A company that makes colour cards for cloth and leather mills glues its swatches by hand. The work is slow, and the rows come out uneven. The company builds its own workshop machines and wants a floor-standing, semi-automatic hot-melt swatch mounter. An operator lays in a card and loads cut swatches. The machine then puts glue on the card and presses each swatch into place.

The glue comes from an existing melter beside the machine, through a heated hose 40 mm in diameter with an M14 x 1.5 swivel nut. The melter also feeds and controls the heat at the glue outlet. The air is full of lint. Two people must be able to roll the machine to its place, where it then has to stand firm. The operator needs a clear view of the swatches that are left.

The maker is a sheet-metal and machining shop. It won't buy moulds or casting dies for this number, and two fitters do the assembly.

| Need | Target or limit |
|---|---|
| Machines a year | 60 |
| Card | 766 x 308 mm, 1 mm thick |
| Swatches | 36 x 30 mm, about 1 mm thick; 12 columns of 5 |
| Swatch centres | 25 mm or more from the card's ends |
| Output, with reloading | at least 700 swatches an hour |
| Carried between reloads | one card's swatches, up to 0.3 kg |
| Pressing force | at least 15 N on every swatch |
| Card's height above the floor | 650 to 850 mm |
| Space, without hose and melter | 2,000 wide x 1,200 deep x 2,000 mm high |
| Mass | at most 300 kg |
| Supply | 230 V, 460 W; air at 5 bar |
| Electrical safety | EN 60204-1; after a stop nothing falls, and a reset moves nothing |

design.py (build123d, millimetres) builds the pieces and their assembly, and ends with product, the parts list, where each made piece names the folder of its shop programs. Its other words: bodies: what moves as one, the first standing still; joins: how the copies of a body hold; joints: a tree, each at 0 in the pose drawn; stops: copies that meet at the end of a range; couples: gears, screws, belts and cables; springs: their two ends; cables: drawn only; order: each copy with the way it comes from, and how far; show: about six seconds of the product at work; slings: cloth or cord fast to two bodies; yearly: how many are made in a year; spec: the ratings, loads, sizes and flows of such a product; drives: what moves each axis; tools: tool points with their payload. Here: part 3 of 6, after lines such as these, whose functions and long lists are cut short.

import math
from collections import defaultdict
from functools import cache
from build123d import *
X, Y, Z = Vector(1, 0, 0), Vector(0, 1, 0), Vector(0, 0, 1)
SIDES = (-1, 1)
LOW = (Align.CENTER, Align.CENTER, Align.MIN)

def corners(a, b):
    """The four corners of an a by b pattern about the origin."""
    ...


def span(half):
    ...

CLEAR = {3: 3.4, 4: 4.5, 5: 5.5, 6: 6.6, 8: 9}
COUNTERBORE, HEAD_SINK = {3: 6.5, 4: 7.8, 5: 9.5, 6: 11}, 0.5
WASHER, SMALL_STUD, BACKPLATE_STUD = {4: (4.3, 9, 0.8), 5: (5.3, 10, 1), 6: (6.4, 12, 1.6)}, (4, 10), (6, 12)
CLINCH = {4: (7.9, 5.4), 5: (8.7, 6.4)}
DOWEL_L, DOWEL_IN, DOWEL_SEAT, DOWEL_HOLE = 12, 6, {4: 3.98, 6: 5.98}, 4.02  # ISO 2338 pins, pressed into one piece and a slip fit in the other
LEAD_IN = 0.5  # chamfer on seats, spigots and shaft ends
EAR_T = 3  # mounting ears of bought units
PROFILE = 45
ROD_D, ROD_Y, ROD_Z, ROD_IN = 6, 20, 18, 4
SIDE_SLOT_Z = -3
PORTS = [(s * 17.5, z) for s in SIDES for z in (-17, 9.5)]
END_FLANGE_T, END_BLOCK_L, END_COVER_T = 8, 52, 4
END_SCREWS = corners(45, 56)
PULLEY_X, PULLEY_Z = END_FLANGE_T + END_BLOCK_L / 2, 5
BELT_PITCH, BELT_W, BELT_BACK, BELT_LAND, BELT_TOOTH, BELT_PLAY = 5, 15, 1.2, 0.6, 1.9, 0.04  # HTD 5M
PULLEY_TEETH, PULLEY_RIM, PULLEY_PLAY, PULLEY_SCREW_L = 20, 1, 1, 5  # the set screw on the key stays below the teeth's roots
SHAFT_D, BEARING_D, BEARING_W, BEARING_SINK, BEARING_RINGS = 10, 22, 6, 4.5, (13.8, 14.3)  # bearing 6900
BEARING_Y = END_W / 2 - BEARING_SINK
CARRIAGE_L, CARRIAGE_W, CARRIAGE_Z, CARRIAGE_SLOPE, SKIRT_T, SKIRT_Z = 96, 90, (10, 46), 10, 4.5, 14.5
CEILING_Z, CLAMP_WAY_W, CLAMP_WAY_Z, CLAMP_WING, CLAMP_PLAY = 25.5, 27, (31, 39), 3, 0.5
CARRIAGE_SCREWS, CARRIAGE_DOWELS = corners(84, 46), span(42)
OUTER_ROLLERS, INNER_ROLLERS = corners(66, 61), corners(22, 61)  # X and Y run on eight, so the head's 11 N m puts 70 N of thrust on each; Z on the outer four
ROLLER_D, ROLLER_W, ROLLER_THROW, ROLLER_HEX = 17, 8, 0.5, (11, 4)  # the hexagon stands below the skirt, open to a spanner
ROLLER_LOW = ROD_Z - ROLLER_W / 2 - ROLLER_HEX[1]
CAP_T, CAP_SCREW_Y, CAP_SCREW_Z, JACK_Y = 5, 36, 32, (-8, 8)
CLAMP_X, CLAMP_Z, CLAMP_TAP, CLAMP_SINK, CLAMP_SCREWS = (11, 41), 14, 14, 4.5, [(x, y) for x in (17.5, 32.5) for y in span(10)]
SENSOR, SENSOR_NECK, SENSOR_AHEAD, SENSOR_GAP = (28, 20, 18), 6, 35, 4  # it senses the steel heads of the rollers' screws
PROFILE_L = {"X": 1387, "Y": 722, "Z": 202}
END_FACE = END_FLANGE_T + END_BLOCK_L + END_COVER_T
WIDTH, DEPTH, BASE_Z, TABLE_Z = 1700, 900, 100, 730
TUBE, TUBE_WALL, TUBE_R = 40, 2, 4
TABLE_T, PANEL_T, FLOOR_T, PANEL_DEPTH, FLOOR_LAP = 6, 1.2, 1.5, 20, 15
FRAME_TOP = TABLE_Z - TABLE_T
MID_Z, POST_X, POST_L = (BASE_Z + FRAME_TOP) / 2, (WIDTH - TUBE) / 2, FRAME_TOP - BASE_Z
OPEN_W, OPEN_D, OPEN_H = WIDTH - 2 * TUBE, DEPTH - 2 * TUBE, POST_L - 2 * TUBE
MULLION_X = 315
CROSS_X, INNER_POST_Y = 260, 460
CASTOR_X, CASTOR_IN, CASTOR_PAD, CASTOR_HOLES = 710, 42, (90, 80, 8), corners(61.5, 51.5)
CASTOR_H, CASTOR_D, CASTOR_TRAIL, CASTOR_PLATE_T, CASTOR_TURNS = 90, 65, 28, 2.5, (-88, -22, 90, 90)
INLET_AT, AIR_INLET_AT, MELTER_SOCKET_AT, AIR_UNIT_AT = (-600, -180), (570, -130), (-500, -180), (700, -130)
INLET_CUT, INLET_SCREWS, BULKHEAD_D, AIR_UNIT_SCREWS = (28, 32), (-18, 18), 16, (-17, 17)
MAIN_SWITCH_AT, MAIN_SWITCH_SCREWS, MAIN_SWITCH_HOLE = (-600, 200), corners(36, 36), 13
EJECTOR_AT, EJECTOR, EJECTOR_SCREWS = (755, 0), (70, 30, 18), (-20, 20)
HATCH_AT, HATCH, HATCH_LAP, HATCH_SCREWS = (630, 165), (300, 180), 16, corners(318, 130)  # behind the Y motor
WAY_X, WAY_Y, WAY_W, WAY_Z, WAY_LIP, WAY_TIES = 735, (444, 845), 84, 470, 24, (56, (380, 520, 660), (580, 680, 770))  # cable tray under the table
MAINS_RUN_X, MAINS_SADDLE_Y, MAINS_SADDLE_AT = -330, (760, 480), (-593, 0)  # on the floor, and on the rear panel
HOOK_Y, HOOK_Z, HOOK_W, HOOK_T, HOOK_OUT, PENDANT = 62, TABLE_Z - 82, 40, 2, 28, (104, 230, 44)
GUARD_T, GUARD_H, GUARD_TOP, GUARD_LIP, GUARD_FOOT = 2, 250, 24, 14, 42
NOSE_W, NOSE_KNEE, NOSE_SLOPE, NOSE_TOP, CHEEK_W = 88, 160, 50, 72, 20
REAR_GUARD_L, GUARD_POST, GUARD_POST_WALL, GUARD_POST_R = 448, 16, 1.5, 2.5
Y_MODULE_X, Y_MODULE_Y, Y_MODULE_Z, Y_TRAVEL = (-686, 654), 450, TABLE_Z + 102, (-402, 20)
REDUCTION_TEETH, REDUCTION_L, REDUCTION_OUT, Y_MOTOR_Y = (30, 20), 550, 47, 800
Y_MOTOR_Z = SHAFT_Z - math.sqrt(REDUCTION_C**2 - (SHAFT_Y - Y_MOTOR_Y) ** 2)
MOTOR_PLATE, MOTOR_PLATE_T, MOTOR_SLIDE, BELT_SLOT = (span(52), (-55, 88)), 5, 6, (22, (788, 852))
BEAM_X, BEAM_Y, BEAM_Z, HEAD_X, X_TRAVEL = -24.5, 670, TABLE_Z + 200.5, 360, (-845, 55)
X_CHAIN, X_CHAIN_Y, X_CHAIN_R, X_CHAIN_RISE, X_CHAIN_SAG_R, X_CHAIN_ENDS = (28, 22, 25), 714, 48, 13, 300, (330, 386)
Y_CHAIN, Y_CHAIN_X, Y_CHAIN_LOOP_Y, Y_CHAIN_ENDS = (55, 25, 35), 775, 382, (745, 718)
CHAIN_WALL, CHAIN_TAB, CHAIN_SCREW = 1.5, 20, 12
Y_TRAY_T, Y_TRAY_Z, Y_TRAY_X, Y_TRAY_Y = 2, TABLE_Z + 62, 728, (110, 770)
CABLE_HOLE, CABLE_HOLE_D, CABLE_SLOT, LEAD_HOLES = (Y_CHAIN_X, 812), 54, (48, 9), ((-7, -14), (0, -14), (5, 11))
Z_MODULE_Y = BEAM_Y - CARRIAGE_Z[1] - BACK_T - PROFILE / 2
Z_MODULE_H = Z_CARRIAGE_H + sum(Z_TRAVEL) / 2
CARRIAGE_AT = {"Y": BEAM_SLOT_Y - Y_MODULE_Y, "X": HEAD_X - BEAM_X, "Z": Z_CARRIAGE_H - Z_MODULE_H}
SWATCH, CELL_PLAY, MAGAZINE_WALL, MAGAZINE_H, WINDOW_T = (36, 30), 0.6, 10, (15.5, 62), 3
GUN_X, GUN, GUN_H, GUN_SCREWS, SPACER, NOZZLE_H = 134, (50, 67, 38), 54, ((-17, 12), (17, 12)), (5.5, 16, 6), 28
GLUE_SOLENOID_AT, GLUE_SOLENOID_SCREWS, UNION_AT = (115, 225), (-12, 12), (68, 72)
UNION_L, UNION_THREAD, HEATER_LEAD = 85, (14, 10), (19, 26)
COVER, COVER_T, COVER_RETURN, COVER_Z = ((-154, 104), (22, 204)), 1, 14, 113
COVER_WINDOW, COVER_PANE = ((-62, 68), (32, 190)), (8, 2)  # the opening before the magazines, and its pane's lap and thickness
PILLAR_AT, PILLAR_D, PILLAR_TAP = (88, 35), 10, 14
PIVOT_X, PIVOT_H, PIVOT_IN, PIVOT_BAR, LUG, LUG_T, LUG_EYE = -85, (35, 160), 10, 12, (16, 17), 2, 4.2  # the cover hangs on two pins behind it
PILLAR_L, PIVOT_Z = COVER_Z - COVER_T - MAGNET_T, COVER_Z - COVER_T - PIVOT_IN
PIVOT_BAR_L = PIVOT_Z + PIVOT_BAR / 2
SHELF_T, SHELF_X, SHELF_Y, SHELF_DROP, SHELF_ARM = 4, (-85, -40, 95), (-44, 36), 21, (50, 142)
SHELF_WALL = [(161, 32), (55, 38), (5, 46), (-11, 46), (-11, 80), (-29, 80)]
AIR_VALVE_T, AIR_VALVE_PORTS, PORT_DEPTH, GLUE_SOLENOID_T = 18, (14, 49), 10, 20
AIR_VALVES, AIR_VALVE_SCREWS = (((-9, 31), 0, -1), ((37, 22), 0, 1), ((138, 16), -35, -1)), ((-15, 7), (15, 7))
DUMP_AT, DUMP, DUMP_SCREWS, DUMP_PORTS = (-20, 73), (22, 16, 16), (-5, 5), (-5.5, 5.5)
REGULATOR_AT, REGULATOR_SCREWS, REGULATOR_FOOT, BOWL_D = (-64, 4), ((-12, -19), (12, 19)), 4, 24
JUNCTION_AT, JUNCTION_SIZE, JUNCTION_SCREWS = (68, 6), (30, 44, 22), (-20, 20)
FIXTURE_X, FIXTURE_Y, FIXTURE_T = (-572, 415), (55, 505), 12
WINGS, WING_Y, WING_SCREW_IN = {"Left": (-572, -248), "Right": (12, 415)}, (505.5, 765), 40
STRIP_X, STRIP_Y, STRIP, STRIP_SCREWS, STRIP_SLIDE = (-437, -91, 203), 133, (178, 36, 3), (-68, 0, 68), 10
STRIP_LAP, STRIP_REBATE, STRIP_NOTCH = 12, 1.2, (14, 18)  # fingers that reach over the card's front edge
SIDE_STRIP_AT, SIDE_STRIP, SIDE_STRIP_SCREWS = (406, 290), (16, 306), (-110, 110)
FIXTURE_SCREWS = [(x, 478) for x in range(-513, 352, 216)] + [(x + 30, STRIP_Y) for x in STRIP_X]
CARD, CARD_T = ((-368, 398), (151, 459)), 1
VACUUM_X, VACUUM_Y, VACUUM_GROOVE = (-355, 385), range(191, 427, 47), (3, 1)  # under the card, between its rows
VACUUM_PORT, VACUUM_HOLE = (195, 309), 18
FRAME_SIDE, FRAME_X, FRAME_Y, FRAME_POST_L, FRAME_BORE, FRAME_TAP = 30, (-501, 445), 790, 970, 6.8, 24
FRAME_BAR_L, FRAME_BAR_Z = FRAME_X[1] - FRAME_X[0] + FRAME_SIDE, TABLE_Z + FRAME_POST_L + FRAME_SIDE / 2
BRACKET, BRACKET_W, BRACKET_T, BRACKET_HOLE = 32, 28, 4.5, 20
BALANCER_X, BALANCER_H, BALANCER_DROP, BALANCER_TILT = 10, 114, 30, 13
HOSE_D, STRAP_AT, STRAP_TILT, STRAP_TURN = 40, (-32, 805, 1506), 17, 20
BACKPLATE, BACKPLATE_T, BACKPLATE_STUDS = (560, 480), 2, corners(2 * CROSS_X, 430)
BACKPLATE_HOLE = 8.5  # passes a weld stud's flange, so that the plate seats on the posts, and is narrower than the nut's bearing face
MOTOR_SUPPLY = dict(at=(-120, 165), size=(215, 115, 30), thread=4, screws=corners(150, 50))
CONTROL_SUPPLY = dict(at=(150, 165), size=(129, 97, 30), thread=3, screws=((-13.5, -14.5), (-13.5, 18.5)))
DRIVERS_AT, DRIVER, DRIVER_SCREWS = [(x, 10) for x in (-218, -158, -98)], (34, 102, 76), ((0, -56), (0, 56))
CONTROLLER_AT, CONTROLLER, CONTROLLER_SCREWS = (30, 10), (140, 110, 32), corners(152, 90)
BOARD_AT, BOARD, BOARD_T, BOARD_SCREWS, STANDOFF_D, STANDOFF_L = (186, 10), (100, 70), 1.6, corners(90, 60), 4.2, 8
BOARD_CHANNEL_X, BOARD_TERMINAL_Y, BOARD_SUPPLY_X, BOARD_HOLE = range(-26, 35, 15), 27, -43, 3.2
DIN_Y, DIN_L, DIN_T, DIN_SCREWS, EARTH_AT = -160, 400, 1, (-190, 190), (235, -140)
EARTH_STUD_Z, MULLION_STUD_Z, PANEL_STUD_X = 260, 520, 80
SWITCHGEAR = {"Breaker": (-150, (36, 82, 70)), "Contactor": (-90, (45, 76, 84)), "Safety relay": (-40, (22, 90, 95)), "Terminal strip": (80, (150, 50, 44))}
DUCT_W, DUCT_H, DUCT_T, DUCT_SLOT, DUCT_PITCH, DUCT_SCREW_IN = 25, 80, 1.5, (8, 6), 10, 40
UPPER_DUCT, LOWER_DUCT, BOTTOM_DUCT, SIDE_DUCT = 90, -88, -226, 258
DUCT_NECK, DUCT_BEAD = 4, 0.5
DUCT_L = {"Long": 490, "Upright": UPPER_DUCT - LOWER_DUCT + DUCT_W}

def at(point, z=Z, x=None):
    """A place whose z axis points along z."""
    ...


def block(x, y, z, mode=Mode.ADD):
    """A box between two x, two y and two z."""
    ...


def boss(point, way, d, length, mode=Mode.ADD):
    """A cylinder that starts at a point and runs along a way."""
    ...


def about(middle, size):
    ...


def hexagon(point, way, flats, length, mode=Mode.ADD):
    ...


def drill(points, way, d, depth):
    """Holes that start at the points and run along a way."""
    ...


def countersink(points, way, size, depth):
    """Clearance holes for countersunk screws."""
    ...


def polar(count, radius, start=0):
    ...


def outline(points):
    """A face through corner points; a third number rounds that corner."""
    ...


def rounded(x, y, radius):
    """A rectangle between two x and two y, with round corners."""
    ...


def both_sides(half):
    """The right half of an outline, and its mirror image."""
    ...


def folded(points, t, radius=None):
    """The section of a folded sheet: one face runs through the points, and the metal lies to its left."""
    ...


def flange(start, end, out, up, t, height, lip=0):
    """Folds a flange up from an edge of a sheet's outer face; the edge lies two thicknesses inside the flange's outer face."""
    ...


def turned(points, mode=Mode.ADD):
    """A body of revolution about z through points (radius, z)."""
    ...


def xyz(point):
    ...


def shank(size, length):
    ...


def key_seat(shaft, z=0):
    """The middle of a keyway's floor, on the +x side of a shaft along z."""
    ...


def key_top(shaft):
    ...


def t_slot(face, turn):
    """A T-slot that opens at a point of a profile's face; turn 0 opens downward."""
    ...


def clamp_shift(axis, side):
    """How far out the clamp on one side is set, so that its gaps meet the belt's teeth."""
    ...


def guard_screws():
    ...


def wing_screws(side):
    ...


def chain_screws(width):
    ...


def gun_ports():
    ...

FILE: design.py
def make_glue_valve():
    """Heated manifold with the valve's fluid body; its back lies on z = 0."""
    wide, high, deep = GUN
    with BuildPart() as valve:
        extrude(Plane.XZ * rounded(span(wide / 2), (0, deep), 2), high, dir=Y)
        extrude(Plane.XZ * rounded(span(15), (4, deep - 4), 2), 8, dir=-Y)
        drill([(*p, 0) for p in GUN_SCREWS], Z, CLEAR[5], deep)
    return valve.part


def make_glue_valve_fittings():
    """Air cap, heater terminal box and the hose's elbow."""
    wide, high, deep = GUN
    x, top = UNION_AT
    with BuildPart() as fittings:
        block((-wide / 2, 5), (high, high + 16), (3, deep - 3))
        for port in gun_ports():
            hexagon(port, -Y, 9, 12)
        block((5, wide / 2 + 7), (high, high + 23), (8, deep))
        drill([(19, high + 12, deep)], -Z, 9, 3)
        drill([(HEATER_LEAD[0], high, HEATER_LEAD[1])], Y, 6.2, 23)
        hexagon((wide / 2, top - 24, deep / 2), X, 19, 12)
        boss((wide / 2, top - 24, deep / 2), X, 14, x - wide / 2)
        block(about(x, 18), about(top - 24, 18), about(deep / 2, 18))
        hexagon((x, top, deep / 2), -Y, 19, 16)
        boss((x, top, deep / 2), Y, *UNION_THREAD)
        block((wide / 2, wide / 2 + 3), (top - 24, high), about(deep / 2, 12))
    return fittings.part


def make_nozzle():
    with BuildPart() as nozzle:
        turned([(0.4, 0), (1.2, 0), (5, 10), (5, GUN_H - NOZZLE_H - 8), (0.4, GUN_H - NOZZLE_H - 8)])
        hexagon((0, 0, 10), Z, 12, GUN_H - NOZZLE_H - 18)
        Hole(0.4)
    return nozzle.part


def make_glue_solenoid():
    with BuildPart() as valve:
        extrude(rounded(span(19), span(17), 3), GLUE_SOLENOID_T)
        for x, way in ((-7, -Y), (7, -Y), (0, Y)):
            hexagon(Vector(x, 0, 10) + way * 17, way, 9, 10)
        drill([(x, 0, 0) for x in GLUE_SOLENOID_SCREWS], Z, CLEAR[3], GLUE_SOLENOID_T)
    return valve.part


def make_head_cover():
    """Its front face is z = 0. It swings open to the left for the magazines."""
    (left, right), (low, high) = COVER
    with BuildPart() as cover:
        extrude(Plane.XZ.offset(-low) * folded([(right, -COVER_RETURN), (right, 0), (left, 0), (left, -COVER_RETURN)], COVER_T), high - low, dir=Y)
        extrude(rounded(*COVER_WINDOW, 6), COVER_T, dir=-Z, mode=Mode.SUBTRACT)
    return cover.part


def make_cover_window():
    """Lies behind the head cover's opening, with its front face on z = 0."""
    ((left, right), (low, high)), (lap, t) = COVER_WINDOW, COVER_PANE
    with BuildPart() as pane:
        extrude(rounded((left - lap, right + lap), (low - lap, high + lap), 6), t, dir=-Z)
    return pane.part


def make_pillar():
    r = PILLAR_D / 2
    with BuildPart() as pillar:
        turned([(0, 0), (r - LEAD_IN, 0), (r, LEAD_IN), (r, PILLAR_L - LEAD_IN), (r - LEAD_IN, PILLAR_L), (0, PILLAR_L)])
        drill([(0, 0, 0)], Z, 4, PILLAR_TAP)
        drill([(0, 0, PILLAR_L)], -Z, 4, PILLAR_TAP)
    return pillar.part


def make_hinge_pillar():
    """Stands on the Z plate at z = 0; its pin points up, along y."""
    with BuildPart() as pillar:
        Box(PIVOT_BAR, PIVOT_BAR, PIVOT_BAR_L, align=LOW)
        drill([(0, 0, 0)], Z, 4, PILLAR_TAP)
        drill([(0, -PIVOT_BAR / 2, PIVOT_Z)], Y, DOWEL_SEAT[4], PIVOT_BAR)
    return pillar.part


def make_cover_lug():
    """Lies on a hinge pillar at z = 0, with its eye on the pin; its upright leg is welded to the cover."""
    wide, high = LUG
    with BuildPart() as lug:
        extrude(Plane.YZ * folded([(-wide / 2, 0), (PIVOT_IN, 0), (PIVOT_IN, high)], LUG_T, LUG_T / 2), wide / 2, both=True)
        drill([(0, 0, 0)], Z, LUG_EYE, LUG_T)
    return lug.part


def cover_swing():
    """It opens until its left return meets the pillars."""
    along, back = PIVOT_X - COVER[0][0] - COVER_T, COVER_RETURN - COVER_T - PIVOT_IN
    return round(math.degrees(math.acos(PIVOT_BAR / 2 / math.hypot(along, back)) - math.atan2(back, along)), 2)


def air_valve_place(middle, tilt):
    """On the shelf's upright wall."""
    return at((middle[0], SHELF_Y[0], middle[1]), -Y, X) * Rot(0, 0, tilt)


def make_valve_shelf():
    """Lies on the Z module's upper cover at z = 0. It steps down on the left for the regulator, and has a wall for the valves and an arm for the chain."""
    t, (left, step, right), (front, rear), low = SHELF_T, SHELF_X, SHELF_Y, -SHELF_DROP
    arm = X_CHAIN_ENDS[1] + 1 - HEAD_X
    with BuildPart() as shelf:
        extrude(Plane.XZ.offset(-front - 2 * t) * folded([(left, low), (step + t, low), (step + t, 0), (right, 0)], t), rear - front - 2 * t, dir=Y)
        extrude(outline([(arm, rear), (arm + SHELF_ARM[0], rear), (arm + SHELF_ARM[0], SHELF_ARM[1], 3), (arm, SHELF_ARM[1], 3)]), t)
        flange((SHELF_WALL[-1][0], front + 2 * t, 0), (right, front + 2 * t, 0), -Y, Z, t, 3 * t)
        extrude(Plane.XZ.offset(-front) * outline([(SHELF_WALL[-1][0], 2 * t), (SHELF_WALL[0][0], 2 * t), *[(*p, 3) for p in SHELF_WALL]]), t, dir=Y)
        drill([(*p, 0) for p in END_SCREWS], Z, CLEAR[5], t)
        drill([(JUNCTION_AT[0] + x, JUNCTION_AT[1], 0) for x in JUNCTION_SCREWS], Z, 3, t)
        drill([(*REGULATOR_AT, low)], Z, BOWL_D + 1, t)
        drill([(REGULATOR_AT[0] + x, REGULATOR_AT[1] + y, low) for x, y in REGULATOR_SCREWS], Z, 3, t)
        drill([(X_CHAIN_ENDS[1] + CHAIN_SCREW - HEAD_X, X_CHAIN_Y - Z_MODULE_Y + y, 0) for y in chain_screws(X_CHAIN[0])], Z, 4, t)
        drill([(air_valve_place(middle, tilt) * Pos(*p)).position for middle, tilt, _ in AIR_VALVES for p in AIR_VALVE_SCREWS], Y, 3, t)
        drill([(air_valve_place(DUMP_AT, 0) * Pos(x, 0)).position for x in DUMP_SCREWS], Y, 3, t)
    return shelf.part

def make_air_valve():
    """5/2 valve on z = 0; the supply enters and passes on at +y, and its two outlets lie at -y."""
    with BuildPart() as valve:
        extrude(rounded(span(20), span(13.5), 1.5), AIR_VALVE_T)
        for x, y in corners(*AIR_VALVE_PORTS):
            way = Y * math.copysign(1, y)
            hexagon((x, way.Y * 13.5, AIR_VALVE_T / 2), way, 9, 4)
            boss((x, y, AIR_VALVE_T / 2), -way, 8, 11)
            drill([(x, y, AIR_VALVE_T / 2)], -way, 4, PORT_DEPTH)
        drill([(*p, 0) for p in AIR_VALVE_SCREWS], Z, CLEAR[3], AIR_VALVE_T)
    return valve.part


def make_port_plug():
    with BuildPart() as plug:
        turned([(0, 6), (3, 6, 1), (3, 0), (2, 0), *shank(4, PORT_DEPTH - 1)])
    return plug.part


def make_valve_coil():
    with BuildPart() as coil:
        extrude(rounded((20, 46), span(11), 2), AIR_VALVE_T)
        boss((46, 0, 9), X, 12, 4)
    return coil.part


def make_dump_valve():
    """3/2 valve on z = 0, with inlet and outlet at +y and a silencer in front. Without current it shuts off the supply and vents all that is on the head."""
    wide, high, deep = DUMP
    with BuildPart() as valve:
        extrude(rounded(span(wide / 2), span(high / 2), 1.5), deep)
        for x in DUMP_PORTS:
            hexagon((x, high / 2, deep / 2), Y, 9, 8)
        boss((0, 4, deep), Z, 4, 5)
        drill([(x, 0, 0) for x in DUMP_SCREWS], Z, CLEAR[3], deep)
    return valve.part


def make_dump_coil():
    with BuildPart() as coil:
        extrude(rounded((-DUMP[0] / 2 - 14, -DUMP[0] / 2), span(DUMP[1] / 2 - 1), 2), DUMP[2])
    return coil.part


def make_head_regulator():
    """The supply enters at +y and passes on at the top; the outlet lies at -y."""
    with BuildPart() as body:
        extrude(rounded(span(17), span(14), 3), 27)
        extrude(rounded(span(17), span(24), 3), REGULATOR_FOOT)
        for s in SIDES:
            hexagon((0, s * 14, 17), s * Y, 11, 11)
        hexagon((0, 0, 27), Z, 10, 6)
        drill([(*p, 0) for p in REGULATOR_SCREWS], Z, CLEAR[3], REGULATOR_FOOT)
    return body.part


def make_regulator_knob():
    with BuildPart() as knob:
        boss((-17, 0, 14), -X, 14, 10)
        extrude(at((-27, 0, 14), -X) * outline([(*p, 2) for p in polar(10, 17)]), 20, dir=-X)
    return knob.part


def make_filter_bowl():
    with BuildPart() as bowl:
        turned([(0, 0), (BOWL_D / 2, 0), (BOWL_D / 2, -50, 3), (3, -50), (3, -56), (0, -56)])
    return bowl.part


def make_junction_box():
    with BuildPart() as box:
        extrude(rounded(span(JUNCTION_SIZE[0] / 2), span(JUNCTION_SIZE[1] / 2), 3), JUNCTION_SIZE[2])
        block(span(25), span(6), (0, EAR_T))
        drill([(x, 0, 0) for x in JUNCTION_SCREWS], Z, CLEAR[3], EAR_T)
    return box.part


# ======================================================================================================================
# Fixture and hose frame
# ======================================================================================================================
def front_strip_screws():
    return [(x + u, STRIP_Y) for x in STRIP_X for u in STRIP_SCREWS]


def side_strip_screws():
    return [(SIDE_STRIP_AT[0], SIDE_STRIP_AT[1] + v) for v in SIDE_STRIP_SCREWS]


def vacuum_grooves():
    """The ends of six grooves along the card, and of the one that links them to the port."""
    return [[(x, y) for x in VACUUM_X] for y in VACUUM_Y] + [[(VACUUM_PORT[0], y) for y in (VACUUM_Y[0], VACUUM_Y[-1])]]


def make_fixture():
    """At -40 kPa the grooves hold the card with 14 N round each swatch, where drawing off leather takes 3 N."""
    wide, deep = VACUUM_GROOVE
    with BuildPart() as plate:
        extrude(rounded(FIXTURE_X, FIXTURE_Y, 4), FIXTURE_T)
        with BuildSketch(Plane.XY.offset(FIXTURE_T)):
            for a, b in vacuum_grooves():
                SlotCenterPoint((Vector(a) + Vector(b)) / 2, b, wide)
        extrude(amount=-deep, mode=Mode.SUBTRACT)
        drill([(*VACUUM_PORT, 0)], Z, 6, FIXTURE_T)
        countersink([(*p, FIXTURE_T) for p in FIXTURE_SCREWS], -Z, 6, FIXTURE_T)
        drill([(*p, 0) for p in front_strip_screws() + side_strip_screws()], Z, 4, FIXTURE_T)
    return plate.part


def make_wing(side):
    with BuildPart() as plate:
        extrude(rounded(WINGS[side], WING_Y, 10), FIXTURE_T)
        countersink([(*p, FIXTURE_T) for p in wing_screws(side)], -Z, 6, FIXTURE_T)
    return plate.part


def make_front_strip():
    """The card's edge lies against its rebate, under four fingers."""
    long, wide, t = STRIP
    rear, (notch, deep) = wide / 2 + STRIP_LAP, STRIP_NOTCH
    with BuildPart() as strip:
        with BuildSketch():
            add(rounded(span(long / 2), (-wide / 2, rear), 2))
            with Locations(*[(x, 0) for x in STRIP_SCREWS]):
                SlotOverall(CLEAR[4] + STRIP_SLIDE, CLEAR[4], rotation=90, mode=Mode.SUBTRACT)
            with Locations(*[(x, rear) for x in STRIP_SCREWS]):
                RectangleRounded(notch, 2 * deep, 3.5, mode=Mode.SUBTRACT)
        extrude(amount=t)
        block(span(long / 2), (wide / 2, rear), (0, STRIP_REBATE), Mode.SUBTRACT)
    return strip.part


def make_vacuum_fitting():
    """Its stud stands up from z = 0."""
    with BuildPart() as fitting:
        turned([(0, 6), (3, 6), (3, 0), (5.5, 0), (5.5, -18), (0, -18)])
        hexagon((0, 0, 0), -Z, 12, 12)
        drill([(0, 0, -18)], Z, 6, 13)
        Hole(1.5)
    return fitting.part


def make_side_strip():
    with BuildPart() as strip:
        extrude(rounded(span(SIDE_STRIP[0] / 2), span(SIDE_STRIP[1] / 2), 2), STRIP[2])
        countersink([(0, y, STRIP[2]) for y in SIDE_STRIP_SCREWS], -Z, 4, STRIP[2])
    return strip.part


def make_card():
    with BuildPart() as card:
        block(*CARD, (0, CARD_T))
    return card.part


def make_swatch():
    with BuildPart() as swatch:
        Box(*SWATCH, CARD_T, align=LOW)
    return swatch.part


def frame_section():
    h = FRAME_SIDE / 2
    with BuildSketch() as section:
        RectangleRounded(FRAME_SIDE, FRAME_SIDE, 2)
        Circle(FRAME_BORE / 2, mode=Mode.SUBTRACT)
        add([t_slot(p, 90 * k) for k, p in enumerate(((0, -h), (h, 0), (0, h), (-h, 0)))], mode=Mode.SUBTRACT)
        with GridLocations(FRAME_SIDE - 9, FRAME_SIDE - 9, 2, 2):
            RectangleRounded(5, 5, 1, mode=Mode.SUBTRACT)
    return section.face()


def make_frame_bar():
    with BuildPart() as bar:
        extrude(frame_section(), FRAME_BAR_L / 2, both=True)
    return bar.part


def make_frame_post():
    with BuildPart() as post:
        extrude(frame_section(), FRAME_POST_L / 2, both=True)
        drill([(0, 0, -FRAME_POST_L / 2)], Z, 8, FRAME_TAP)
    return post.part


def make_frame_cap():
    with BuildPart() as cap:
        extrude(rounded(span(FRAME_SIDE / 2), span(FRAME_SIDE / 2), 2), 3)
        boss((0, 0, 0), -Z, FRAME_BORE + 0.08, 8)  # a pin with crush ribs, drawn plain
    return cap.part


def make_corner_bracket():
    """Its legs lie on x = 0 and z = 0."""
    with BuildPart() as bracket:
        extrude(Plane.XZ * outline([(0, 0), (BRACKET, 0), (BRACKET, BRACKET_T), (BRACKET_T, BRACKET), (0, BRACKET)]), BRACKET_W / 2, both=True)
        block((BRACKET_T, BRACKET), span(BRACKET_W / 2 - 3), (BRACKET_T, BRACKET), Mode.SUBTRACT)
        drill([(BRACKET_HOLE, 0, 0)], Z, CLEAR[5], BRACKET_T)
        drill([(0, 0, BRACKET_HOLE)], X, CLEAR[5], BRACKET_T)
    return bracket.part


def make_hanger():
    """A band round the bar, which runs along x, and through the balancer's eye below it."""
    h, low = FRAME_SIDE / 2, -BALANCER_DROP + 3.4
    with BuildPart() as band:
        extrude(Plane.YZ * outline(both_sides([(6, low, 1.5), (h + 1, -h, 2), (h + 1, h + 1, 3)])), 2, both=True)
        extrude(Plane.YZ * outline(both_sides([(5.6, low + 1, 0.5), (h, -h + 0.3, 1), (h, h, 2)])), 2, both=True, mode=Mode.SUBTRACT)
    return band.part


def make_balancer():
    """Hangs by its eye at the origin, with y up."""
    with BuildPart() as case:
        extrude(outline(both_sides([(19, -BALANCER_H, 6), (46, -48, 30), (36, -17, 14), (12, -8, 3)])), 17, both=True)
        extrude(outline(both_sides([(24, -14), (10, 10, 7)])), 4, both=True)
        drill([(0, 0, -4)], Z, 9.7, 8)
        boss((0, -90, 17), Z, 20, 6)
    return case.part


def make_balancer_dial():
    with BuildPart() as dial:
        boss((0, -48, 17), Z, 52, 9)
        with Locations((0, -48, 17)), PolarLocations(23, 10):
            Cylinder(7, 9, align=LOW)
        drill([(0, -48, 26)], -Z, 10, 2)
    return dial.part


def make_balancer_hook():
    """The ball stop and the ferrule on the balancer's cord, along -z."""
    with BuildPart() as hook:
        turned([(0, 0), (6, 0, 3), (6, -11, 3), (2, -11), (2, -13), (4.5, -14), (4.5, -27), (1.5, -30), (0, -30)])
    return hook.part


def make_hose_union():
    with BuildPart() as union:
        turned([(0, 0), (8, 0), (8, 25), (HOSE_D / 2 + 2, 35), (HOSE_D / 2 + 2, UNION_L), (0, UNION_L)])
        hexagon((0, 0, 0), Z, 19, 17)
        drill([(0, 0, 0)], Z, *UNION_THREAD)
        Hole(4)
    return union.part


# ======================================================================================================================
# Electrics and air supply
# ======================================================================================================================
def shifted(middle, points):
    return [(middle[0] + x, middle[1] + y, 0) for x, y in points]


def ducts():
    """Each wiring duct's kind and its place on the backplate."""
    middle = (UPPER_DUCT + LOWER_DUCT) / 2
    return [*[("Long", Pos(0, y)) for y in (UPPER_DUCT, LOWER_DUCT, BOTTOM_DUCT)], *[("Upright", Pos(x, middle) * Rot(0, 0, 90)) for x in span(SIDE_DUCT)]]


def duct_screws():
    return [tuple((place * Pos(x, 0)).position) for kind, place in ducts() if kind == "Long" for x in span(DUCT_L[kind] / 2 - DUCT_SCREW_IN)]


def backplate_nuts():
    units = [p for middle in DRIVERS_AT for p in shifted(middle, DRIVER_SCREWS)] + shifted(CONTROLLER_AT, CONTROLLER_SCREWS)
    return units + duct_screws() + [(x, DIN_Y, 0) for x in DIN_SCREWS] + [(*EARTH_AT, 0)]


def make_duct(kind):
    """Slotted wiring duct along x, on z = 0. Where a long one meets an upright one, the fingers are broken out."""
    half, (slot_w, sill), neck = DUCT_L[kind] / 2, DUCT_SLOT, DUCT_H - DUCT_NECK
    out, inner, head = DUCT_W / 2, DUCT_W / 2 - DUCT_T, DUCT_H - DUCT_NECK / 2
    wall = [(out, 0), (out, neck), (inner, neck), (inner, head), (inner + DUCT_BEAD, head), (inner + DUCT_BEAD, DUCT_H), (inner - 1, DUCT_H), (inner - 1, neck - 1), (inner, neck - 2), (inner, DUCT_T)]
    with BuildPart() as duct:
        extrude(Plane.YZ * outline(both_sides(wall)), half, both=True)
        with Locations((0, 0, sill)), GridLocations(DUCT_PITCH, 1, 2 * int((half - DUCT_W * (kind == "Upright")) / DUCT_PITCH) + 1, 1):
            Box(slot_w, DUCT_W, neck - 2 - sill, align=LOW, mode=Mode.SUBTRACT)
        for s in SIDES * (kind == "Upright"):
            block((s * (half - DUCT_W), s * half), span(out), (sill, neck - 2), Mode.SUBTRACT)
        if kind == "Long":
            drill([(x, 0, 0) for x in span(half - DUCT_SCREW_IN)], Z, CLEAR[4], DUCT_T)
    return duct.part


def make_duct_lid(kind):
    out, inner, head, low = DUCT_W / 2, DUCT_W / 2 - DUCT_T, DUCT_H - DUCT_NECK / 2, DUCT_H - DUCT_NECK + 0.5
    leg = [(inner + DUCT_BEAD, DUCT_H), (inner + DUCT_BEAD, head), (inner, head), (inner + DUCT_BEAD, low), (out, low), (out, DUCT_H + DUCT_T)]
    with BuildPart() as lid:
        extrude(Plane.YZ * outline(both_sides(leg)), DUCT_L[kind] / 2, both=True)
    return lid.part


def make_backplate():
    """Its front face is z = 0."""
    t = BACKPLATE_T
    with BuildPart() as plate:
        extrude(rounded(span(BACKPLATE[0] / 2), span(BACKPLATE[1] / 2), 8), t, dir=-Z)
        drill([(*p, 0) for p in BACKPLATE_STUDS], -Z, BACKPLATE_HOLE, t)
        for supply in (MOTOR_SUPPLY, CONTROL_SUPPLY):
            drill(shifted(supply["at"], supply["screws"]), -Z, CLEAR[supply["thread"]], t)
        drill(backplate_nuts(), -Z, CLINCH[4][1], t)
        drill(shifted(BOARD_AT, BOARD_SCREWS), -Z, STANDOFF_D, t)
    return plate.part


def make_supply(supply):
    long, wide, high = supply["size"]
    with BuildPart() as case:
        block(span(long / 2), span(wide / 2), (0, high))
        block((long / 2 - 17, long / 2), span(wide / 2 - 2), (16, high), Mode.SUBTRACT)
        block((long / 2 - 17, long / 2), span(wide / 2 - 3), (16, 20))  # finger-safe cover over the terminals
        with Locations((-10, 0, high)), GridLocations(9, 1, int(long / 14), 1):
            Box(3, wide - 30, 2, mode=Mode.SUBTRACT)
        drill([(*p, 0) for p in supply["screws"]], Z, supply["thread"], 4)
    return case.part


def make_driver():
    wide, high, deep = DRIVER
    with BuildPart() as driver:
        block(span(wide / 2), span(high / 2), (0, deep - 10))
        block(span(wide / 2), span(high / 2 + 8), (0, EAR_T))
        block((5, 15), span(high / 2 + 4), (10, deep - 10))  # plug-in terminals
        for z in range(10, deep - 14, 9):
            block((-wide / 2, -8), span(high / 2), (z, z + 5), Mode.SUBTRACT)
        drill([(*p, 0) for p in DRIVER_SCREWS], Z, CLEAR[4], EAR_T)
        for x, y in DRIVER_SCREWS:
            block(about(x, CLEAR[4]), (y, 2 * y), (0, EAR_T), Mode.SUBTRACT)
    return driver.part


def make_controller():
    wide, high, deep = CONTROLLER
    with BuildPart() as controller:
        block(span(wide / 2), span(high / 2 - 12), (0, deep))
        block(span(wide / 2 - 4), span(high / 2), (0, deep - 12))  # terminals
        block(span(wide / 2 + 12), span(high / 2 - 3), (0, EAR_T))
        drill([(*p, 0) for p in CONTROLLER_SCREWS], Z, CLEAR[4], EAR_T)
    return controller.part


def make_output_board():
    with BuildPart() as board:
        block(span(BOARD[0] / 2), span(BOARD[1] / 2), (0, BOARD_T))
        drill([(*p, 0) for p in BOARD_SCREWS], Z, BOARD_HOLE, BOARD_T)
    return board.part


def make_din_rail():
    """Top-hat rail 35 x 7.5 to EN 60715."""
    with BuildPart() as rail:
        extrude(Plane.YZ * outline(both_sides([(13.5, 0), (13.5, 6.5), (17.5, 6.5), (17.5, 7.5), (12.5, 7.5), (12.5, DIN_T)])), DIN_L / 2, both=True)
        drill([(x, 0, 0) for x in DIN_SCREWS], Z, CLEAR[4], DIN_T)
    return rail.part


def make_switchgear(name):
    """A unit that snaps on the top-hat rail, with its terminals on the two shoulders."""
    wide, high, deep = SWITCHGEAR[name][1]
    foot = [(17.6, 7.5), (17.6, 6.5), (16.9, 6.5), (17.8, 3), (19.5, 3), (19.5, 14), (21, 14), (21, 3)]
    with BuildPart() as unit:
        extrude(Plane.YZ * outline(both_sides([*foot, (high / 2, 3), (high / 2, deep - 16), (high / 2 - 16, deep - 16), (high / 2 - 16, deep)])), wide / 2, both=True)
    return unit.part


def make_mains_inlet():
    """IEC 60320 C14 with fuse; its flange lies on the panel at z = 0."""
    # The insulating boot over its tabs is drawn as part of its body
    with BuildPart() as inlet:
        extrude(rounded(span(23), span(18), 5), EAR_T)
        extrude(rounded(span(INLET_CUT[0] / 2 - 0.3), span(INLET_CUT[1] / 2 - 0.3), 2), 28, dir=-Z)
        block(span(12), (-3, 13), (-14, 3), Mode.SUBTRACT)
        drill([(x, 0, 0) for x in INLET_SCREWS], Z, CLEAR[3], EAR_T)
    return inlet.part


@cache
def make_bulkhead(bore):
    """The air inlet, or the socket for the melter's ready signal; its collar lies on the panel at z = 0."""
    with BuildPart() as fitting:
        turned([(bore / 2, 10), (BULKHEAD_D / 2, 10), (BULKHEAD_D / 2, -16), (bore / 2, -16)])
        hexagon((0, 0, 0), Z, 19, 4)
        Hole(bore / 2)
    return fitting.part


def make_air_unit():
    """Lockable shut-off and exhaust valve, filter regulator and gauge; its back lies on z = 0, with y up. The shop's air enters at -x."""
    with BuildPart() as unit:
        extrude(rounded(span(25), span(20), 4), 46)
        boss((0, 20, 25), Y, 32, 42)
        boss((0, -20, 25), -Y, 36, 75)
        boss((0, 0, 46), Z, 40, 20)
        for s in SIDES:
            hexagon((s * 25, 0, 25), s * X, 14, 16)
        block((-75, -41), span(18), (6, 44))
        block((-64, -52), (18, 42), (8, 42))
        hexagon((-75, 0, 25), -X, 14, 16)
        drill([(x, 0, 0) for x in AIR_UNIT_SCREWS], Z, 4, 9)
    return unit.part


def make_ejector():
    """Vacuum ejector with its solenoid valve and vacuum switch; its back lies on z = 0. The air enters at -y and passes on at +y; the vacuum port is at -x."""
    long, wide, high = EJECTOR
    with BuildPart() as ejector:
        extrude(rounded(span(long / 2), span(wide / 2), 2), high)
        for point, way in (((0, -wide / 2), -Y), ((0, wide / 2), Y), ((-long / 2, 0), -X)):
            hexagon((*point, high / 2), way, 13, 12)
        block((8, long / 2), span(8), (high, high + 22))
        drill([(x, 0, 0) for x in EJECTOR_SCREWS], Z, 4, 9)
    return ejector.part


def make_main_switch():
    """Its shrouded body lies behind the panel, whose outer face is z = 0."""
    with BuildPart() as body:
        extrude(Pos(0, 0, -PANEL_T) * rounded(span(24), span(24), 3), 52, dir=-Z)
        drill([(*p, -PANEL_T) for p in MAIN_SWITCH_SCREWS], -Z, 4, 10)
    return body.part


def make_main_switch_knob():
    """Front plate and padlock knob, with the spindle that passes the panel."""
    with BuildPart() as knob:
        extrude(rounded(span(24), span(24), 3), EAR_T)
        boss((0, 0, EAR_T), Z, 38, 12)
        extrude(rounded(span(4), span(19), 2), 30)
        boss((0, 0, 0), -Z, MAIN_SWITCH_HOLE - 2, PANEL_T)
        drill([(*p, 0) for p in MAIN_SWITCH_SCREWS], Z, CLEAR[4], EAR_T)
    return knob.part


# ======================================================================================================================
# Where each copy stands, what it moves with, and when it is put in
# ======================================================================================================================
PLACES, BODIES = defaultdict(list), defaultdict(list, frame=[])
ORDER, JOINS, JOINTS, STOPS, COUPLES, SPRINGS, SLINGS, SCREWS = [], [], [], [], [], [], [], {}
STANDARD = {"Cap screw": "ISO4762", "Button screw": "ISO7380", "Flat screw": "ISO10642", "Set screw": "ISO4026"}


def point_of(place, point=(0, 0, 0)):
    return (place * Pos(*point)).position


def way_of(place, way=Z):
    return point_of(place, tuple(way)) - place.position


def copy_at(piece, place, body="frame"):
    PLACES[piece].append(place)
    BODIES[body].append(f"{piece}-{len(PLACES[piece])}")
    return BODIES[body][-1]


def step(steps, names, way, travel=40):
    """Notes a step of assembly. The way it comes from is a direction, a list of moves, or a word for what is laid in place."""
    if isinstance(way, str):
        how = {"in_place": way}
    elif isinstance(way, list):
        how = {"path": [xyz(move) for move in way]}
    else:
        how = {"from": xyz(way), "travel": travel}
    steps.append({"put": list(names), **(how if steps else {})})
    return names


def fit(steps, piece, places, body="frame", way=None, travel=40):
    """Puts in one copy or several; they come along their own z unless a way is given."""
    many = places if isinstance(places, list) else [places]
    names = step(steps, [copy_at(piece, p, body) for p in many], way_of(many[0]) if way is None else way, travel)
    return names if isinstance(places, list) else names[0]


def fit_unit(steps, parts, place, way=None, travel=40):
    """Puts in the parts of one bought unit together; each is (piece, body) and perhaps its own place in the unit."""
    return step(steps, [copy_at(piece, place * own[0] if own else place, body) for piece, body, *own in parts], way_of(place) if way is None else way, travel)


def fit_group(steps, name, group, way, travel=40):
    steps.append({"group": name, "steps": group})
    step(steps, [f"@{name}"], way, travel)


def screw(steps, kind, size, length, place, points, way, body="frame", then=()):
    """Drives screws whose heads bear at the points of a place and face along a way of it. In a tight spot they are first brought in by other moves."""
    piece = f"{kind} M{size}x{length}"
    SCREWS[piece] = {"bought": f"{STANDARD[kind]} M{size}x{length}", "finish": "blackened steel" if kind in ("Flat screw", "Set screw") else "zinc steel"}
    out = way_of(place, way)
    return fit(steps, piece, [place * at(p, way) for p in points], body, [out * (length + 2), *then] if then else out, length + 30)


def clinch(steps, sheet, size, places, body="frame"):
    join("press", sheet, fit(steps, f"Clinch nut M{size}", places, body, travel=12))


def dowel(steps, seat, d, places, body="frame", length=DOWEL_L):
    """Presses pins into a piece; each place is a pin's lower end."""
    join("press", seat, fit(steps, f"Dowel {d}x{length}", places, body))


def join(how, piece, others):
    JOINS.extend([piece, other, how] for other in ([others] if isinstance(others, str) else others))


def hinge(name, on, place, **more):
    JOINTS.append({"name": name, "type": "hinge", "on": on, "moves": name, "at": xyz(place.position), "axis": xyz(way_of(place)), **more})


def slide(name, on, moves, point, way, travel, stops, **more):
    """A slide, with the two copies that meet at each end of its travel."""
    JOINTS.append({"name": name, "type": "slide", "on": on, "moves": moves, "at": xyz(point), "axis": xyz(way), "range": list(travel), **more})
    STOPS.extend({"joint": name, "at": end, "between": list(pair)} for end, pair in zip(travel, stops))


# ---- Cabinet ---------------------------------------------------------------------------------------------------------
TABLE = Pos(0, 0, TABLE_Z)
REAR_PANEL = at((0, DEPTH, MID_Z), -Y, X)
Y_MOTOR = at((Y_MODULE_X[1] + TUBE / 2, Y_MOTOR_Y, Y_MOTOR_Z), X, Y)
JACK = Y_MOTOR * at((0, MOTOR_PLATE[1][0], 0), -Y, X)
PENDANT_HOOK = Pos(WIDTH / 2, HOOK_Y, HOOK_Z)
MAINS_STUD, PLATE_STUD = (at((s * (CROSS_X + TUBE / 2), INNER_POST_Y, EARTH_STUD_Z), s * X) for s in SIDES)
MULLION_STUD = at((MULLION_X, TUBE, MULLION_STUD_Z), Y)


def weld_cabinet():
    front, rear, low, high = TUBE / 2, DEPTH - TUBE / 2, BASE_Z + TUBE / 2, FRAME_TOP - TUBE / 2

    def across(z, xs):
        return fit(ORDER, "Cross rail", [at((x, DEPTH / 2, z), Y) for x in xs], way=Z, travel=60)

    long_rails = fit(ORDER, "Long rail", [at((0, y, low), X) for y in (front, rear)])
    posts = fit(ORDER, "Hinge post", [at((s * POST_X, front, MID_Z), s * Z, s * X) for s in SIDES], way=-Y, travel=60)
    posts += fit(ORDER, "Rear post", [Pos(s * POST_X, rear, MID_Z) for s in SIDES], way=Y, travel=60)
    sills = fit(ORDER, "Cross rail", [at((s * POST_X, DEPTH / 2, low), Y) for s in SIDES], way=-Z, travel=60)
    joists = across(low, span(CROSS_X))
    floor = fit(ORDER, "Floor", Pos(0, DEPTH / 2, BASE_Z + TUBE), travel=OPEN_H + 60)
    inner = fit(ORDER, "Inner post", [Pos(x, INNER_POST_Y, MID_Z) for x in span(CROSS_X)])
    mullions = [fit(ORDER, piece, Pos(x, front, MID_Z)) for piece, x in zip(("Catch mullion", "Hinge mullion"), span(MULLION_X))]
    long_rails += fit(ORDER, "Long rail", [at((0, y, high), X) for y in (front, rear)], way=Z, travel=60)
    sills += across(high, span(POST_X))
    bearers = across(high, (*span(CROSS_X), *Y_MODULE_X))
    for k, rail in enumerate(long_rails):
        join("weld", rail, [*posts[2 * (k % 2):][:2], *(joists if k < 2 else bearers), *(mullions if k % 2 == 0 else [])])
    for k, sill in enumerate(sills):
        join("weld", sill, posts[k % 2::2])
    for post, joist, bearer in zip(inner, joists, bearers):
        join("weld", post, [joist, bearer])
    for s, post in zip(SIDES, inner):
        studs = [at((x, INNER_POST_Y - TUBE / 2, MID_Z + z), -Y) for x, z in BACKPLATE_STUDS if s * x > 0]
        join("weld", post, fit(ORDER, "Backplate stud", studs, travel=INNER_POST_Y))
    join("weld", floor, sills[:2] + joists)
    for tube, stud in zip((*inner, mullions[1]), (MAINS_STUD, PLATE_STUD, MULLION_STUD)):
        join("weld", tube, fit(ORDER, "Earth stud", stud))
    join("weld", fit(ORDER, "Motor plate", Y_MOTOR, way=-Z, travel=60), [bearers[-1], fit(ORDER, "Jack lug", JACK, way=-Z)])
    tray = fit(ORDER, "Cable tray", Pos(0, 0, WAY_Z), way=X, travel=WIDTH / 2)
    for k, s in enumerate(SIDES):
        panel = fit(ORDER, "Side panel", at((s * WIDTH / 2, DEPTH / 2, MID_Z), -s * X, Y), way=s * X)
        join("weld", panel, posts[k::2] + sills[k::2])
    join("weld", fit(ORDER, "Pendant hook", PENDANT_HOOK, way=X), panel)
    join("weld", tray, [inner[1], panel])
    group = []
    panel = fit(group, "Rear panel", REAR_PANEL)
    clinch(group, panel, 4, [REAR_PANEL * Pos(x, y, PANEL_T) for x, y, _ in shifted(HATCH_AT, HATCH_SCREWS)])
    fit_group(ORDER, "rear panel", group, Y)
    join("weld", panel, posts[2:] + long_rails[1::2])
    join("weld", fit(ORDER, "Table", Pos(0, 0, FRAME_TOP)), long_rails[2:] + sills[2:] + bearers)
    feet = [(s * POST_X, y) for y in (front, rear) for s in SIDES]
    for plug, post in zip(fit(ORDER, "Foot plug", [Pos(*p, BASE_Z) for p in feet], way=-Z), posts):
        join("weld", plug, post)
    castors = [Pos(s * CASTOR_X, y, BASE_Z - CASTOR_PAD[2]) for y in (CASTOR_IN, DEPTH - CASTOR_IN) for s in SIDES]
    for k, pad in enumerate(fit(ORDER, "Castor pad", castors, way=-Z)):
        join("weld", pad, long_rails[k // 2])
    for p in feet:
        fit_unit(ORDER, [("Levelling foot", "frame"), ("Foot pad", "frame")], Pos(*p, 0), -Z)
    for k, (place, turn) in enumerate(zip(castors, CASTOR_TURNS), 1):
        fork = Rot(0, 0, turn)
        wheel = fork * at((CASTOR_TRAIL, 0, CASTOR_D / 2 - CASTOR_H), Y)
        fit_unit(ORDER, [("Castor plate", "frame"), ("Castor fork", f"castor {k}", fork), ("Castor wheel", f"wheel {k}", wheel)], place, -Z)
        for s in SIDES:
            screw(ORDER, "Button screw", 8, 10, place, [(*p, -CASTOR_PLATE_T) for p in CASTOR_HOLES if s * p[1] > 0], -Z, then=[Y * s * 80])
        hinge(f"castor {k}", "frame", place)
        hinge(f"wheel {k}", f"castor {k}", place * wheel)
    join("snap", fit(ORDER, "Table grommet", Pos(*CABLE_HOLE, TABLE_Z)), "Table-1")


def fit_guards():
    for s, piece in zip(SIDES, ("Left guard", "Right guard")):
        group, edge, end = [], s * WIDTH / 2, s * (WIDTH / 2 - GUARD_T - REAR_GUARD_L)
        wall = fit(group, piece, Pos(edge, 0, TABLE_Z))
        nose = fit(group, "Guard nose", Pos(edge - s * NOSE_W / 2, 0, TABLE_Z), way=-Y)
        join("weld", nose, [wall, fit(group, "Guard cheek", at((edge - s * (NOSE_W - GUARD_T / 2), 0, TABLE_Z), X, Y), way=-s * X)])
        rear = fit(group, "Rear guard", Pos(end + s * REAR_GUARD_L / 2, DEPTH, TABLE_Z), way=Y, travel=60)
        join("weld", rear, [wall, fit(group, "Guard post", Pos(end + s * GUARD_POST / 2, DEPTH - 2 * GUARD_T - GUARD_POST / 2, TABLE_Z + GUARD_H / 2), way=-s * X)])
        if s > 0:
            tray = fit(group, "Y tray", Pos(0, 0, Y_TRAY_Z), way=-X)
            join("weld", wall, tray)
            clinch(group, tray, 4, [at((Y_CHAIN_X + x, Y_CHAIN_ENDS[0] + CHAIN_SCREW, Y_TRAY_Z - Y_TRAY_T), -Z) for x in chain_screws(Y_CHAIN[0])])
        fit_group(ORDER, piece.lower(), group, Z, 60)
    fit(ORDER, "Washer M5", [TABLE * Pos(*p, GUARD_T) for p in guard_screws()])
    screw(ORDER, "Button screw", 5, 8, TABLE, [(*p, GUARD_T + WASHER[5][2]) for p in guard_screws()], Z)


# ---- Electrics and air supply ----------------------------------------------------------------------------------------
PLATE = at((0, INNER_POST_Y - TUBE / 2 - BACKPLATE_T, MID_Z), -Y, X)
BOARD_Z = STANDOFF_L - BACKPLATE_T
AIR_UNIT, AIR_INLET, MAIN_SWITCH = (REAR_PANEL * at((*point, 0), -Z, -X) for point in (AIR_UNIT_AT, AIR_INLET_AT, MAIN_SWITCH_AT))
EJECTOR_PLACE = REAR_PANEL * Pos(*EJECTOR_AT, PANEL_T)
MAINS_SADDLES = [REAR_PANEL * Pos(*MAINS_SADDLE_AT, PANEL_T), *[Pos(MAINS_RUN_X, y, BASE_Z + TUBE + FLOOR_T) for y in MAINS_SADDLE_Y]]


def fit_earth_wire(steps, stud, body="frame"):
    """A ring terminal and a nut on a stud's flange."""
    for piece, z in (("Earth terminal", 1), ("Nut M4", 1 + DIN_T)):
        fit(steps, piece, stud * Pos(0, 0, z), body, travel=12)


def fit_electrics():
    group = []
    for stud in (MAINS_STUD, PLATE_STUD, MULLION_STUD):
        fit_earth_wire(ORDER, stud)
    plate = fit(group, "Backplate", PLATE)
    clinch(group, plate, 4, [PLATE * at((x, y, -BACKPLATE_T), -Z) for x, y, _ in backplate_nuts()])
    join("press", plate, fit(group, "Standoff", [PLATE * Pos(x, y, -BACKPLATE_T) for x, y, _ in shifted(BOARD_AT, BOARD_SCREWS)], way=Y))
    fit(group, "Output board", PLATE * Pos(*BOARD_AT, BOARD_Z))
    screw(group, "Button screw", 3, 6, PLATE * Pos(0, 0, BOARD_Z + BOARD_T), shifted(BOARD_AT, BOARD_SCREWS), Z)
    for piece, supply in (("Motor supply", MOTOR_SUPPLY), ("Control supply", CONTROL_SUPPLY)):
        fit(group, piece, PLATE * Pos(*supply["at"]))
        screw(group, "Button screw", supply["thread"], 5, PLATE * Pos(0, 0, -BACKPLATE_T), shifted(supply["at"], supply["screws"]), -Z)
    fit(group, "Stepper driver", [PLATE * Pos(*p) for p in DRIVERS_AT])
    screw(group, "Button screw", 4, 8, PLATE * Pos(0, 0, EAR_T), [p for middle in DRIVERS_AT for p in shifted(middle, DRIVER_SCREWS)], Z)
    fit(group, "Motion controller", PLATE * Pos(*CONTROLLER_AT))
    screw(group, "Button screw", 4, 8, PLATE * Pos(0, 0, EAR_T), shifted(CONTROLLER_AT, CONTROLLER_SCREWS), Z)
    rail = fit(group, "DIN rail", PLATE * Pos(0, DIN_Y))
    fit(group, "Earth terminal", PLATE * Pos(*EARTH_AT))
    screw(group, "Button screw", 4, 8, PLATE * Pos(0, 0, DIN_T), [(x, DIN_Y, 0) for x in DIN_SCREWS] + [(*EARTH_AT, 0)], Z)
    for piece, (x, _) in SWITCHGEAR.items():
        join("snap", fit(group, piece, PLATE * Pos(x, DIN_Y)), rail)
    troughs = [fit(group, f"{kind} duct", PLATE * place) for kind, place in ducts()]
    screw(group, "Button screw", 4, 8, PLATE * Pos(0, 0, DUCT_T), duct_screws(), Z, then=[-Y * DUCT_H])
    join("glue", plate, troughs[-2:])  # the upright ones lie over the posts, and stick by their backs
    for trough, (kind, place) in zip(troughs, ducts()):
        join("snap", fit(group, f"{kind} duct lid", PLATE * place), trough)
    fit_group(ORDER, "backplate", group, -Y, INNER_POST_Y + 20)
    for piece, z in (("Washer M6", 0), ("Nut M6", WASHER[6][2])):
        fit(ORDER, piece, [PLATE * Pos(*p, z) for p in BACKPLATE_STUDS], travel=INNER_POST_Y)
    inlet = REAR_PANEL * at((*INLET_AT, 0), -Z, X)
    fit(ORDER, "Mains inlet", inlet)
    screw(ORDER, "Button screw", 3, 8, inlet, [(x, 0, EAR_T) for x in INLET_SCREWS], Z)
    fit(ORDER, "Nut M3", [inlet * at((x, 0, -PANEL_T), -Z) for x in INLET_SCREWS], travel=12)
    for piece, point in (("Air inlet", AIR_INLET_AT), ("Melter socket", MELTER_SOCKET_AT)):
        place = REAR_PANEL * at((*point, 0), -Z, X)
        fit(ORDER, piece, place)
        fit(ORDER, "Bulkhead nut", place, way=-Y, travel=25)
    fit(ORDER, "Air unit", AIR_UNIT)
    screw(ORDER, "Button screw", 4, 8, AIR_UNIT, [(x, 0, -PANEL_T) for x in AIR_UNIT_SCREWS], -Z, then=[-Y * DEPTH])
    fit(ORDER, "Ejector", EJECTOR_PLACE, travel=DEPTH)
    screw(ORDER, "Button screw", 4, 8, EJECTOR_PLACE, [(x, 0, -PANEL_T) for x in EJECTOR_SCREWS], -Z)
    fit(ORDER, "Main switch", MAIN_SWITCH, way=-Y, travel=DEPTH)
    fit(ORDER, "Main switch knob", MAIN_SWITCH)
    screw(ORDER, "Button screw", 4, 12, MAIN_SWITCH, [(*p, EAR_T) for p in MAIN_SWITCH_SCREWS], Z)
    for saddle, sheet in zip(MAINS_SADDLES, ("Rear panel-1", "Floor-1", "Floor-1")):
        join("glue", fit(ORDER, "Cable saddle", saddle, way=[way_of(saddle) * 10, X * -60, -Y * DEPTH]), sheet)


# ---- Belt modules ----------------------------------------------------------------------------------------------------
Y_MODULES = [at((x, Y_MODULE_Y, Y_MODULE_Z), Z, Y) for x in Y_MODULE_X]
X_MODULE = at((BEAM_X, BEAM_Y, BEAM_Z), -Y, X)
Z_MODULE = at((HEAD_X, Z_MODULE_Y, TABLE_Z + Z_MODULE_H), -Y, Z)
SENSORS = {}

def slot(module, run, side):
    """A place on a module's slot: on one of its sides, with y towards the carriage, or on its back for side 0."""
    return module * (at((run, side * PROFILE / 2, SIDE_SLOT_Z), side * Y, -side * X) if side else at((run, 0, -PROFILE / 2), -Z, X))


def sensor_slot(name, module, run, side):
    SENSORS[name] = slot(module, run, side)
    return SENSORS[name]


def fit_sensor(steps, name, body, length=12):
    fit(steps, "Home sensor", SENSORS[name], body)
    screw(steps, "Cap screw", 5, length, SENSORS[name], [(0, 0, SENSOR_NECK)], Z, body)


def fit_stop(name, piece, seat, buffer_at, body):
    """A stop block or bar with its buffer in the end that faces the carriage. Gives the buffer."""
    group = []
    fit(group, piece, seat, body)
    bumper = fit(group, "Rubber buffer", seat * at(buffer_at, math.copysign(1, buffer_at[0]) * X), body)
    fit_group(ORDER, name, group, way_of(seat))
    return bumper


def module_end(steps, name, end, body, spindle, shaft, side):
    """One end of a module: flange, and pulley housing with its shaft and bearings. Gives the pulley, the shaft and its place."""
    out = way_of(end, X)
    fit(steps, "End flange", end, body, out)
    screw(steps, "Cap screw", 4, 12, end, [(END_FLANGE_T - 4 - HEAD_SINK, *p) for p in PORTS], X, body)
    group, middle = [], end * Pos(PULLEY_X, 0, 0)
    axle = middle * at((0, 0, PULLEY_Z), side * Y, X)
    housing = fit(group, "End block", middle, body)
    pulley = fit(group, "Module pulley", axle, spindle, out, 60)
    keyed = []
    shaft = fit(keyed, shaft, axle, spindle)
    fit(keyed, "Parallel key", axle * key_seat(SHAFT_D), spindle)
    fit_group(group, f"{name} shaft", keyed, way_of(axle), 125)
    screw(group, "Set screw", 4, PULLEY_SCREW_L, axle, [(key_top(SHAFT_D) + PULLEY_SCREW_L, 0, 0)], X, spindle)
    for turn in (0, 180):
        seat = axle * Rot(turn, 0, 0) * Pos(0, 0, BEARING_Y - BEARING_W)
        outer, inner = fit_unit(group, [("Bearing outer ring", body), ("Bearing inner ring", spindle)], seat, travel=60)
        join("press", housing, outer)
        join("press", shaft, inner)
        fit(group, "Circlip", seat * Pos(0, 0, BEARING_W), spindle, travel=50)
    fit_group(steps, name, group, out, 70)
    return pulley, shaft, axle


def build_carriage(steps, name, axis, car, moving, travel):
    group, clamps, caps = [], [], []
    carriage = fit(group, "Carriage", car, moving)
    dowel(group, carriage, 4, [car * Pos(x, 0, CARRIAGE_Z[1] - DOWEL_IN) for x in CARRIAGE_DOWELS], moving)
    rollers, datum = OUTER_ROLLERS + INNER_ROLLERS * (axis != "Z"), OUTER_ROLLERS[1::2]
    fit(group, "Datum roller", [car * Pos(*p) for p in datum], moving, way_of(car, -Z))
    fit(group, "Track roller", [car * Pos(x + ROLLER_THROW, y) for x, y in rollers if (x, y) not in datum], moving, way_of(car, -Z))
    screw(group, "Button screw", 5, 25, car, [(*p, ROLLER_LOW) for p in rollers], -Z, moving)
    for s, end in zip(SIDES, (car * Rot(0, 0, 180), car)):
        grip, jaw, cap = [], end * Pos(clamp_shift(axis, s), 0), end * at((CARRIAGE_L / 2, 0, 0), X, Y)
        fit(grip, "Belt clamp", jaw, moving)
        clamps.append(fit(grip, "Clamp plate", jaw, moving, way_of(car, -Z)))
        screw(grip, "Cap screw", 3, 20, jaw, [(*p, CLAMP_WAY_Z[1] - CLAMP_PLAY - CLAMP_SINK) for p in CLAMP_SCREWS], Z, moving)
        fit_group(group, f"{name} clamp {len(clamps)}", grip, way_of(cap), 60)
        caps.append(fit(group, "Carriage cap", cap, moving))
        screw(group, "Button screw", 4, 12, cap, [(y, CAP_SCREW_Z, CAP_T) for y in span(CAP_SCREW_Y)], Z, moving)
        screw(group, "Set screw", 4, 16, jaw, [(CLAMP_X[1] + 16, y, CAP_SCREW_Z) for y in JACK_Y], X, moving)
        screw(group, "Button screw", 4, 20, cap, [(0, CAP_SCREW_Z, CAP_T)], Z, moving)
    fit_group(steps, f"{name} carriage", group, way_of(car, X), travel)
    return clamps, caps


def build_module(name, axis, place, body, moving, shaft, side, nuts, shelf=None):
    """A module on the bench, with its drive end at +x. A shelf may be held by the screws of that end's cover."""
    steps, half, along, spindle = [], PROFILE_L[axis] / 2, way_of(place, X), f"{axis} shaft"
    profile = fit(steps, f"{axis} profile", place, body)
    join("crimp", profile, fit(steps, f"{axis} guide rod", [place * Pos(0, s * ROD_Y, ROD_Z) for s in SIDES], body, along, 2 * half + 20))
    fit(steps, "Slot nut", nuts, body, along, 2 * half + 20)
    clamps, caps = build_carriage(steps, name, axis, place * Pos(CARRIAGE_AT[axis], 0, 0), moving, half - CARRIAGE_AT[axis] + CARRIAGE_L)
    ends = [place * Rot(0, 0, turn) * Pos(half, 0, 0) for turn in (180, 0)]
    idler, _, idler_axle = module_end(steps, f"{name} idler end", ends[0], body, f"{name} idler", "Idler shaft", -side)
    pulley, shaft, axle = module_end(steps, f"{name} drive end", ends[1], body, spindle, shaft, side)
    belt = fit(steps, f"{axis} belt", place * at((-half - PULLEY_X, 0, PULLEY_Z - BELT_PLAY / 2), -Y, X), body, "threaded")
    buffers = []
    for end, extra in zip(ends, (None, shelf)):
        fit(steps, "End cover", end * at((END_FACE - END_COVER_T, 0, 0), X, Y), body)
        if extra:
            fit(steps, "Valve shelf", extra, body)
            fit(steps, "Washer M5", [extra * Pos(*p, SHELF_T) for p in END_SCREWS], body)
        more = SHELF_T + WASHER[5][2] if extra else 0
        buffers.append(fit(steps, "Buffer", [end * at((0, *p), -X) for p in END_SCREWS if p[1] > 0], body, way_of(end))[0])
        for s, length in zip(SIDES, (65 + more, 70 + more)):  # the longer pair carries the buffers
            screw(steps, "Cap screw", 5, length, end, [(END_FACE + more, *p) for p in END_SCREWS if s * p[1] > 0], X, body)
    if spindle not in [joint["name"] for joint in JOINTS]:
        hinge(spindle, body, axle)
    hinge(f"{name} idler", body, idler_axle)
    for joint, wheel, clamp in zip((f"{name} idler", spindle), (idler, pulley), clamps):
        COUPLES.append({"follows": joint, "drive": axis, "between": [wheel, clamp], "belt": belt})
    return steps, shaft, axle, caps, buffers
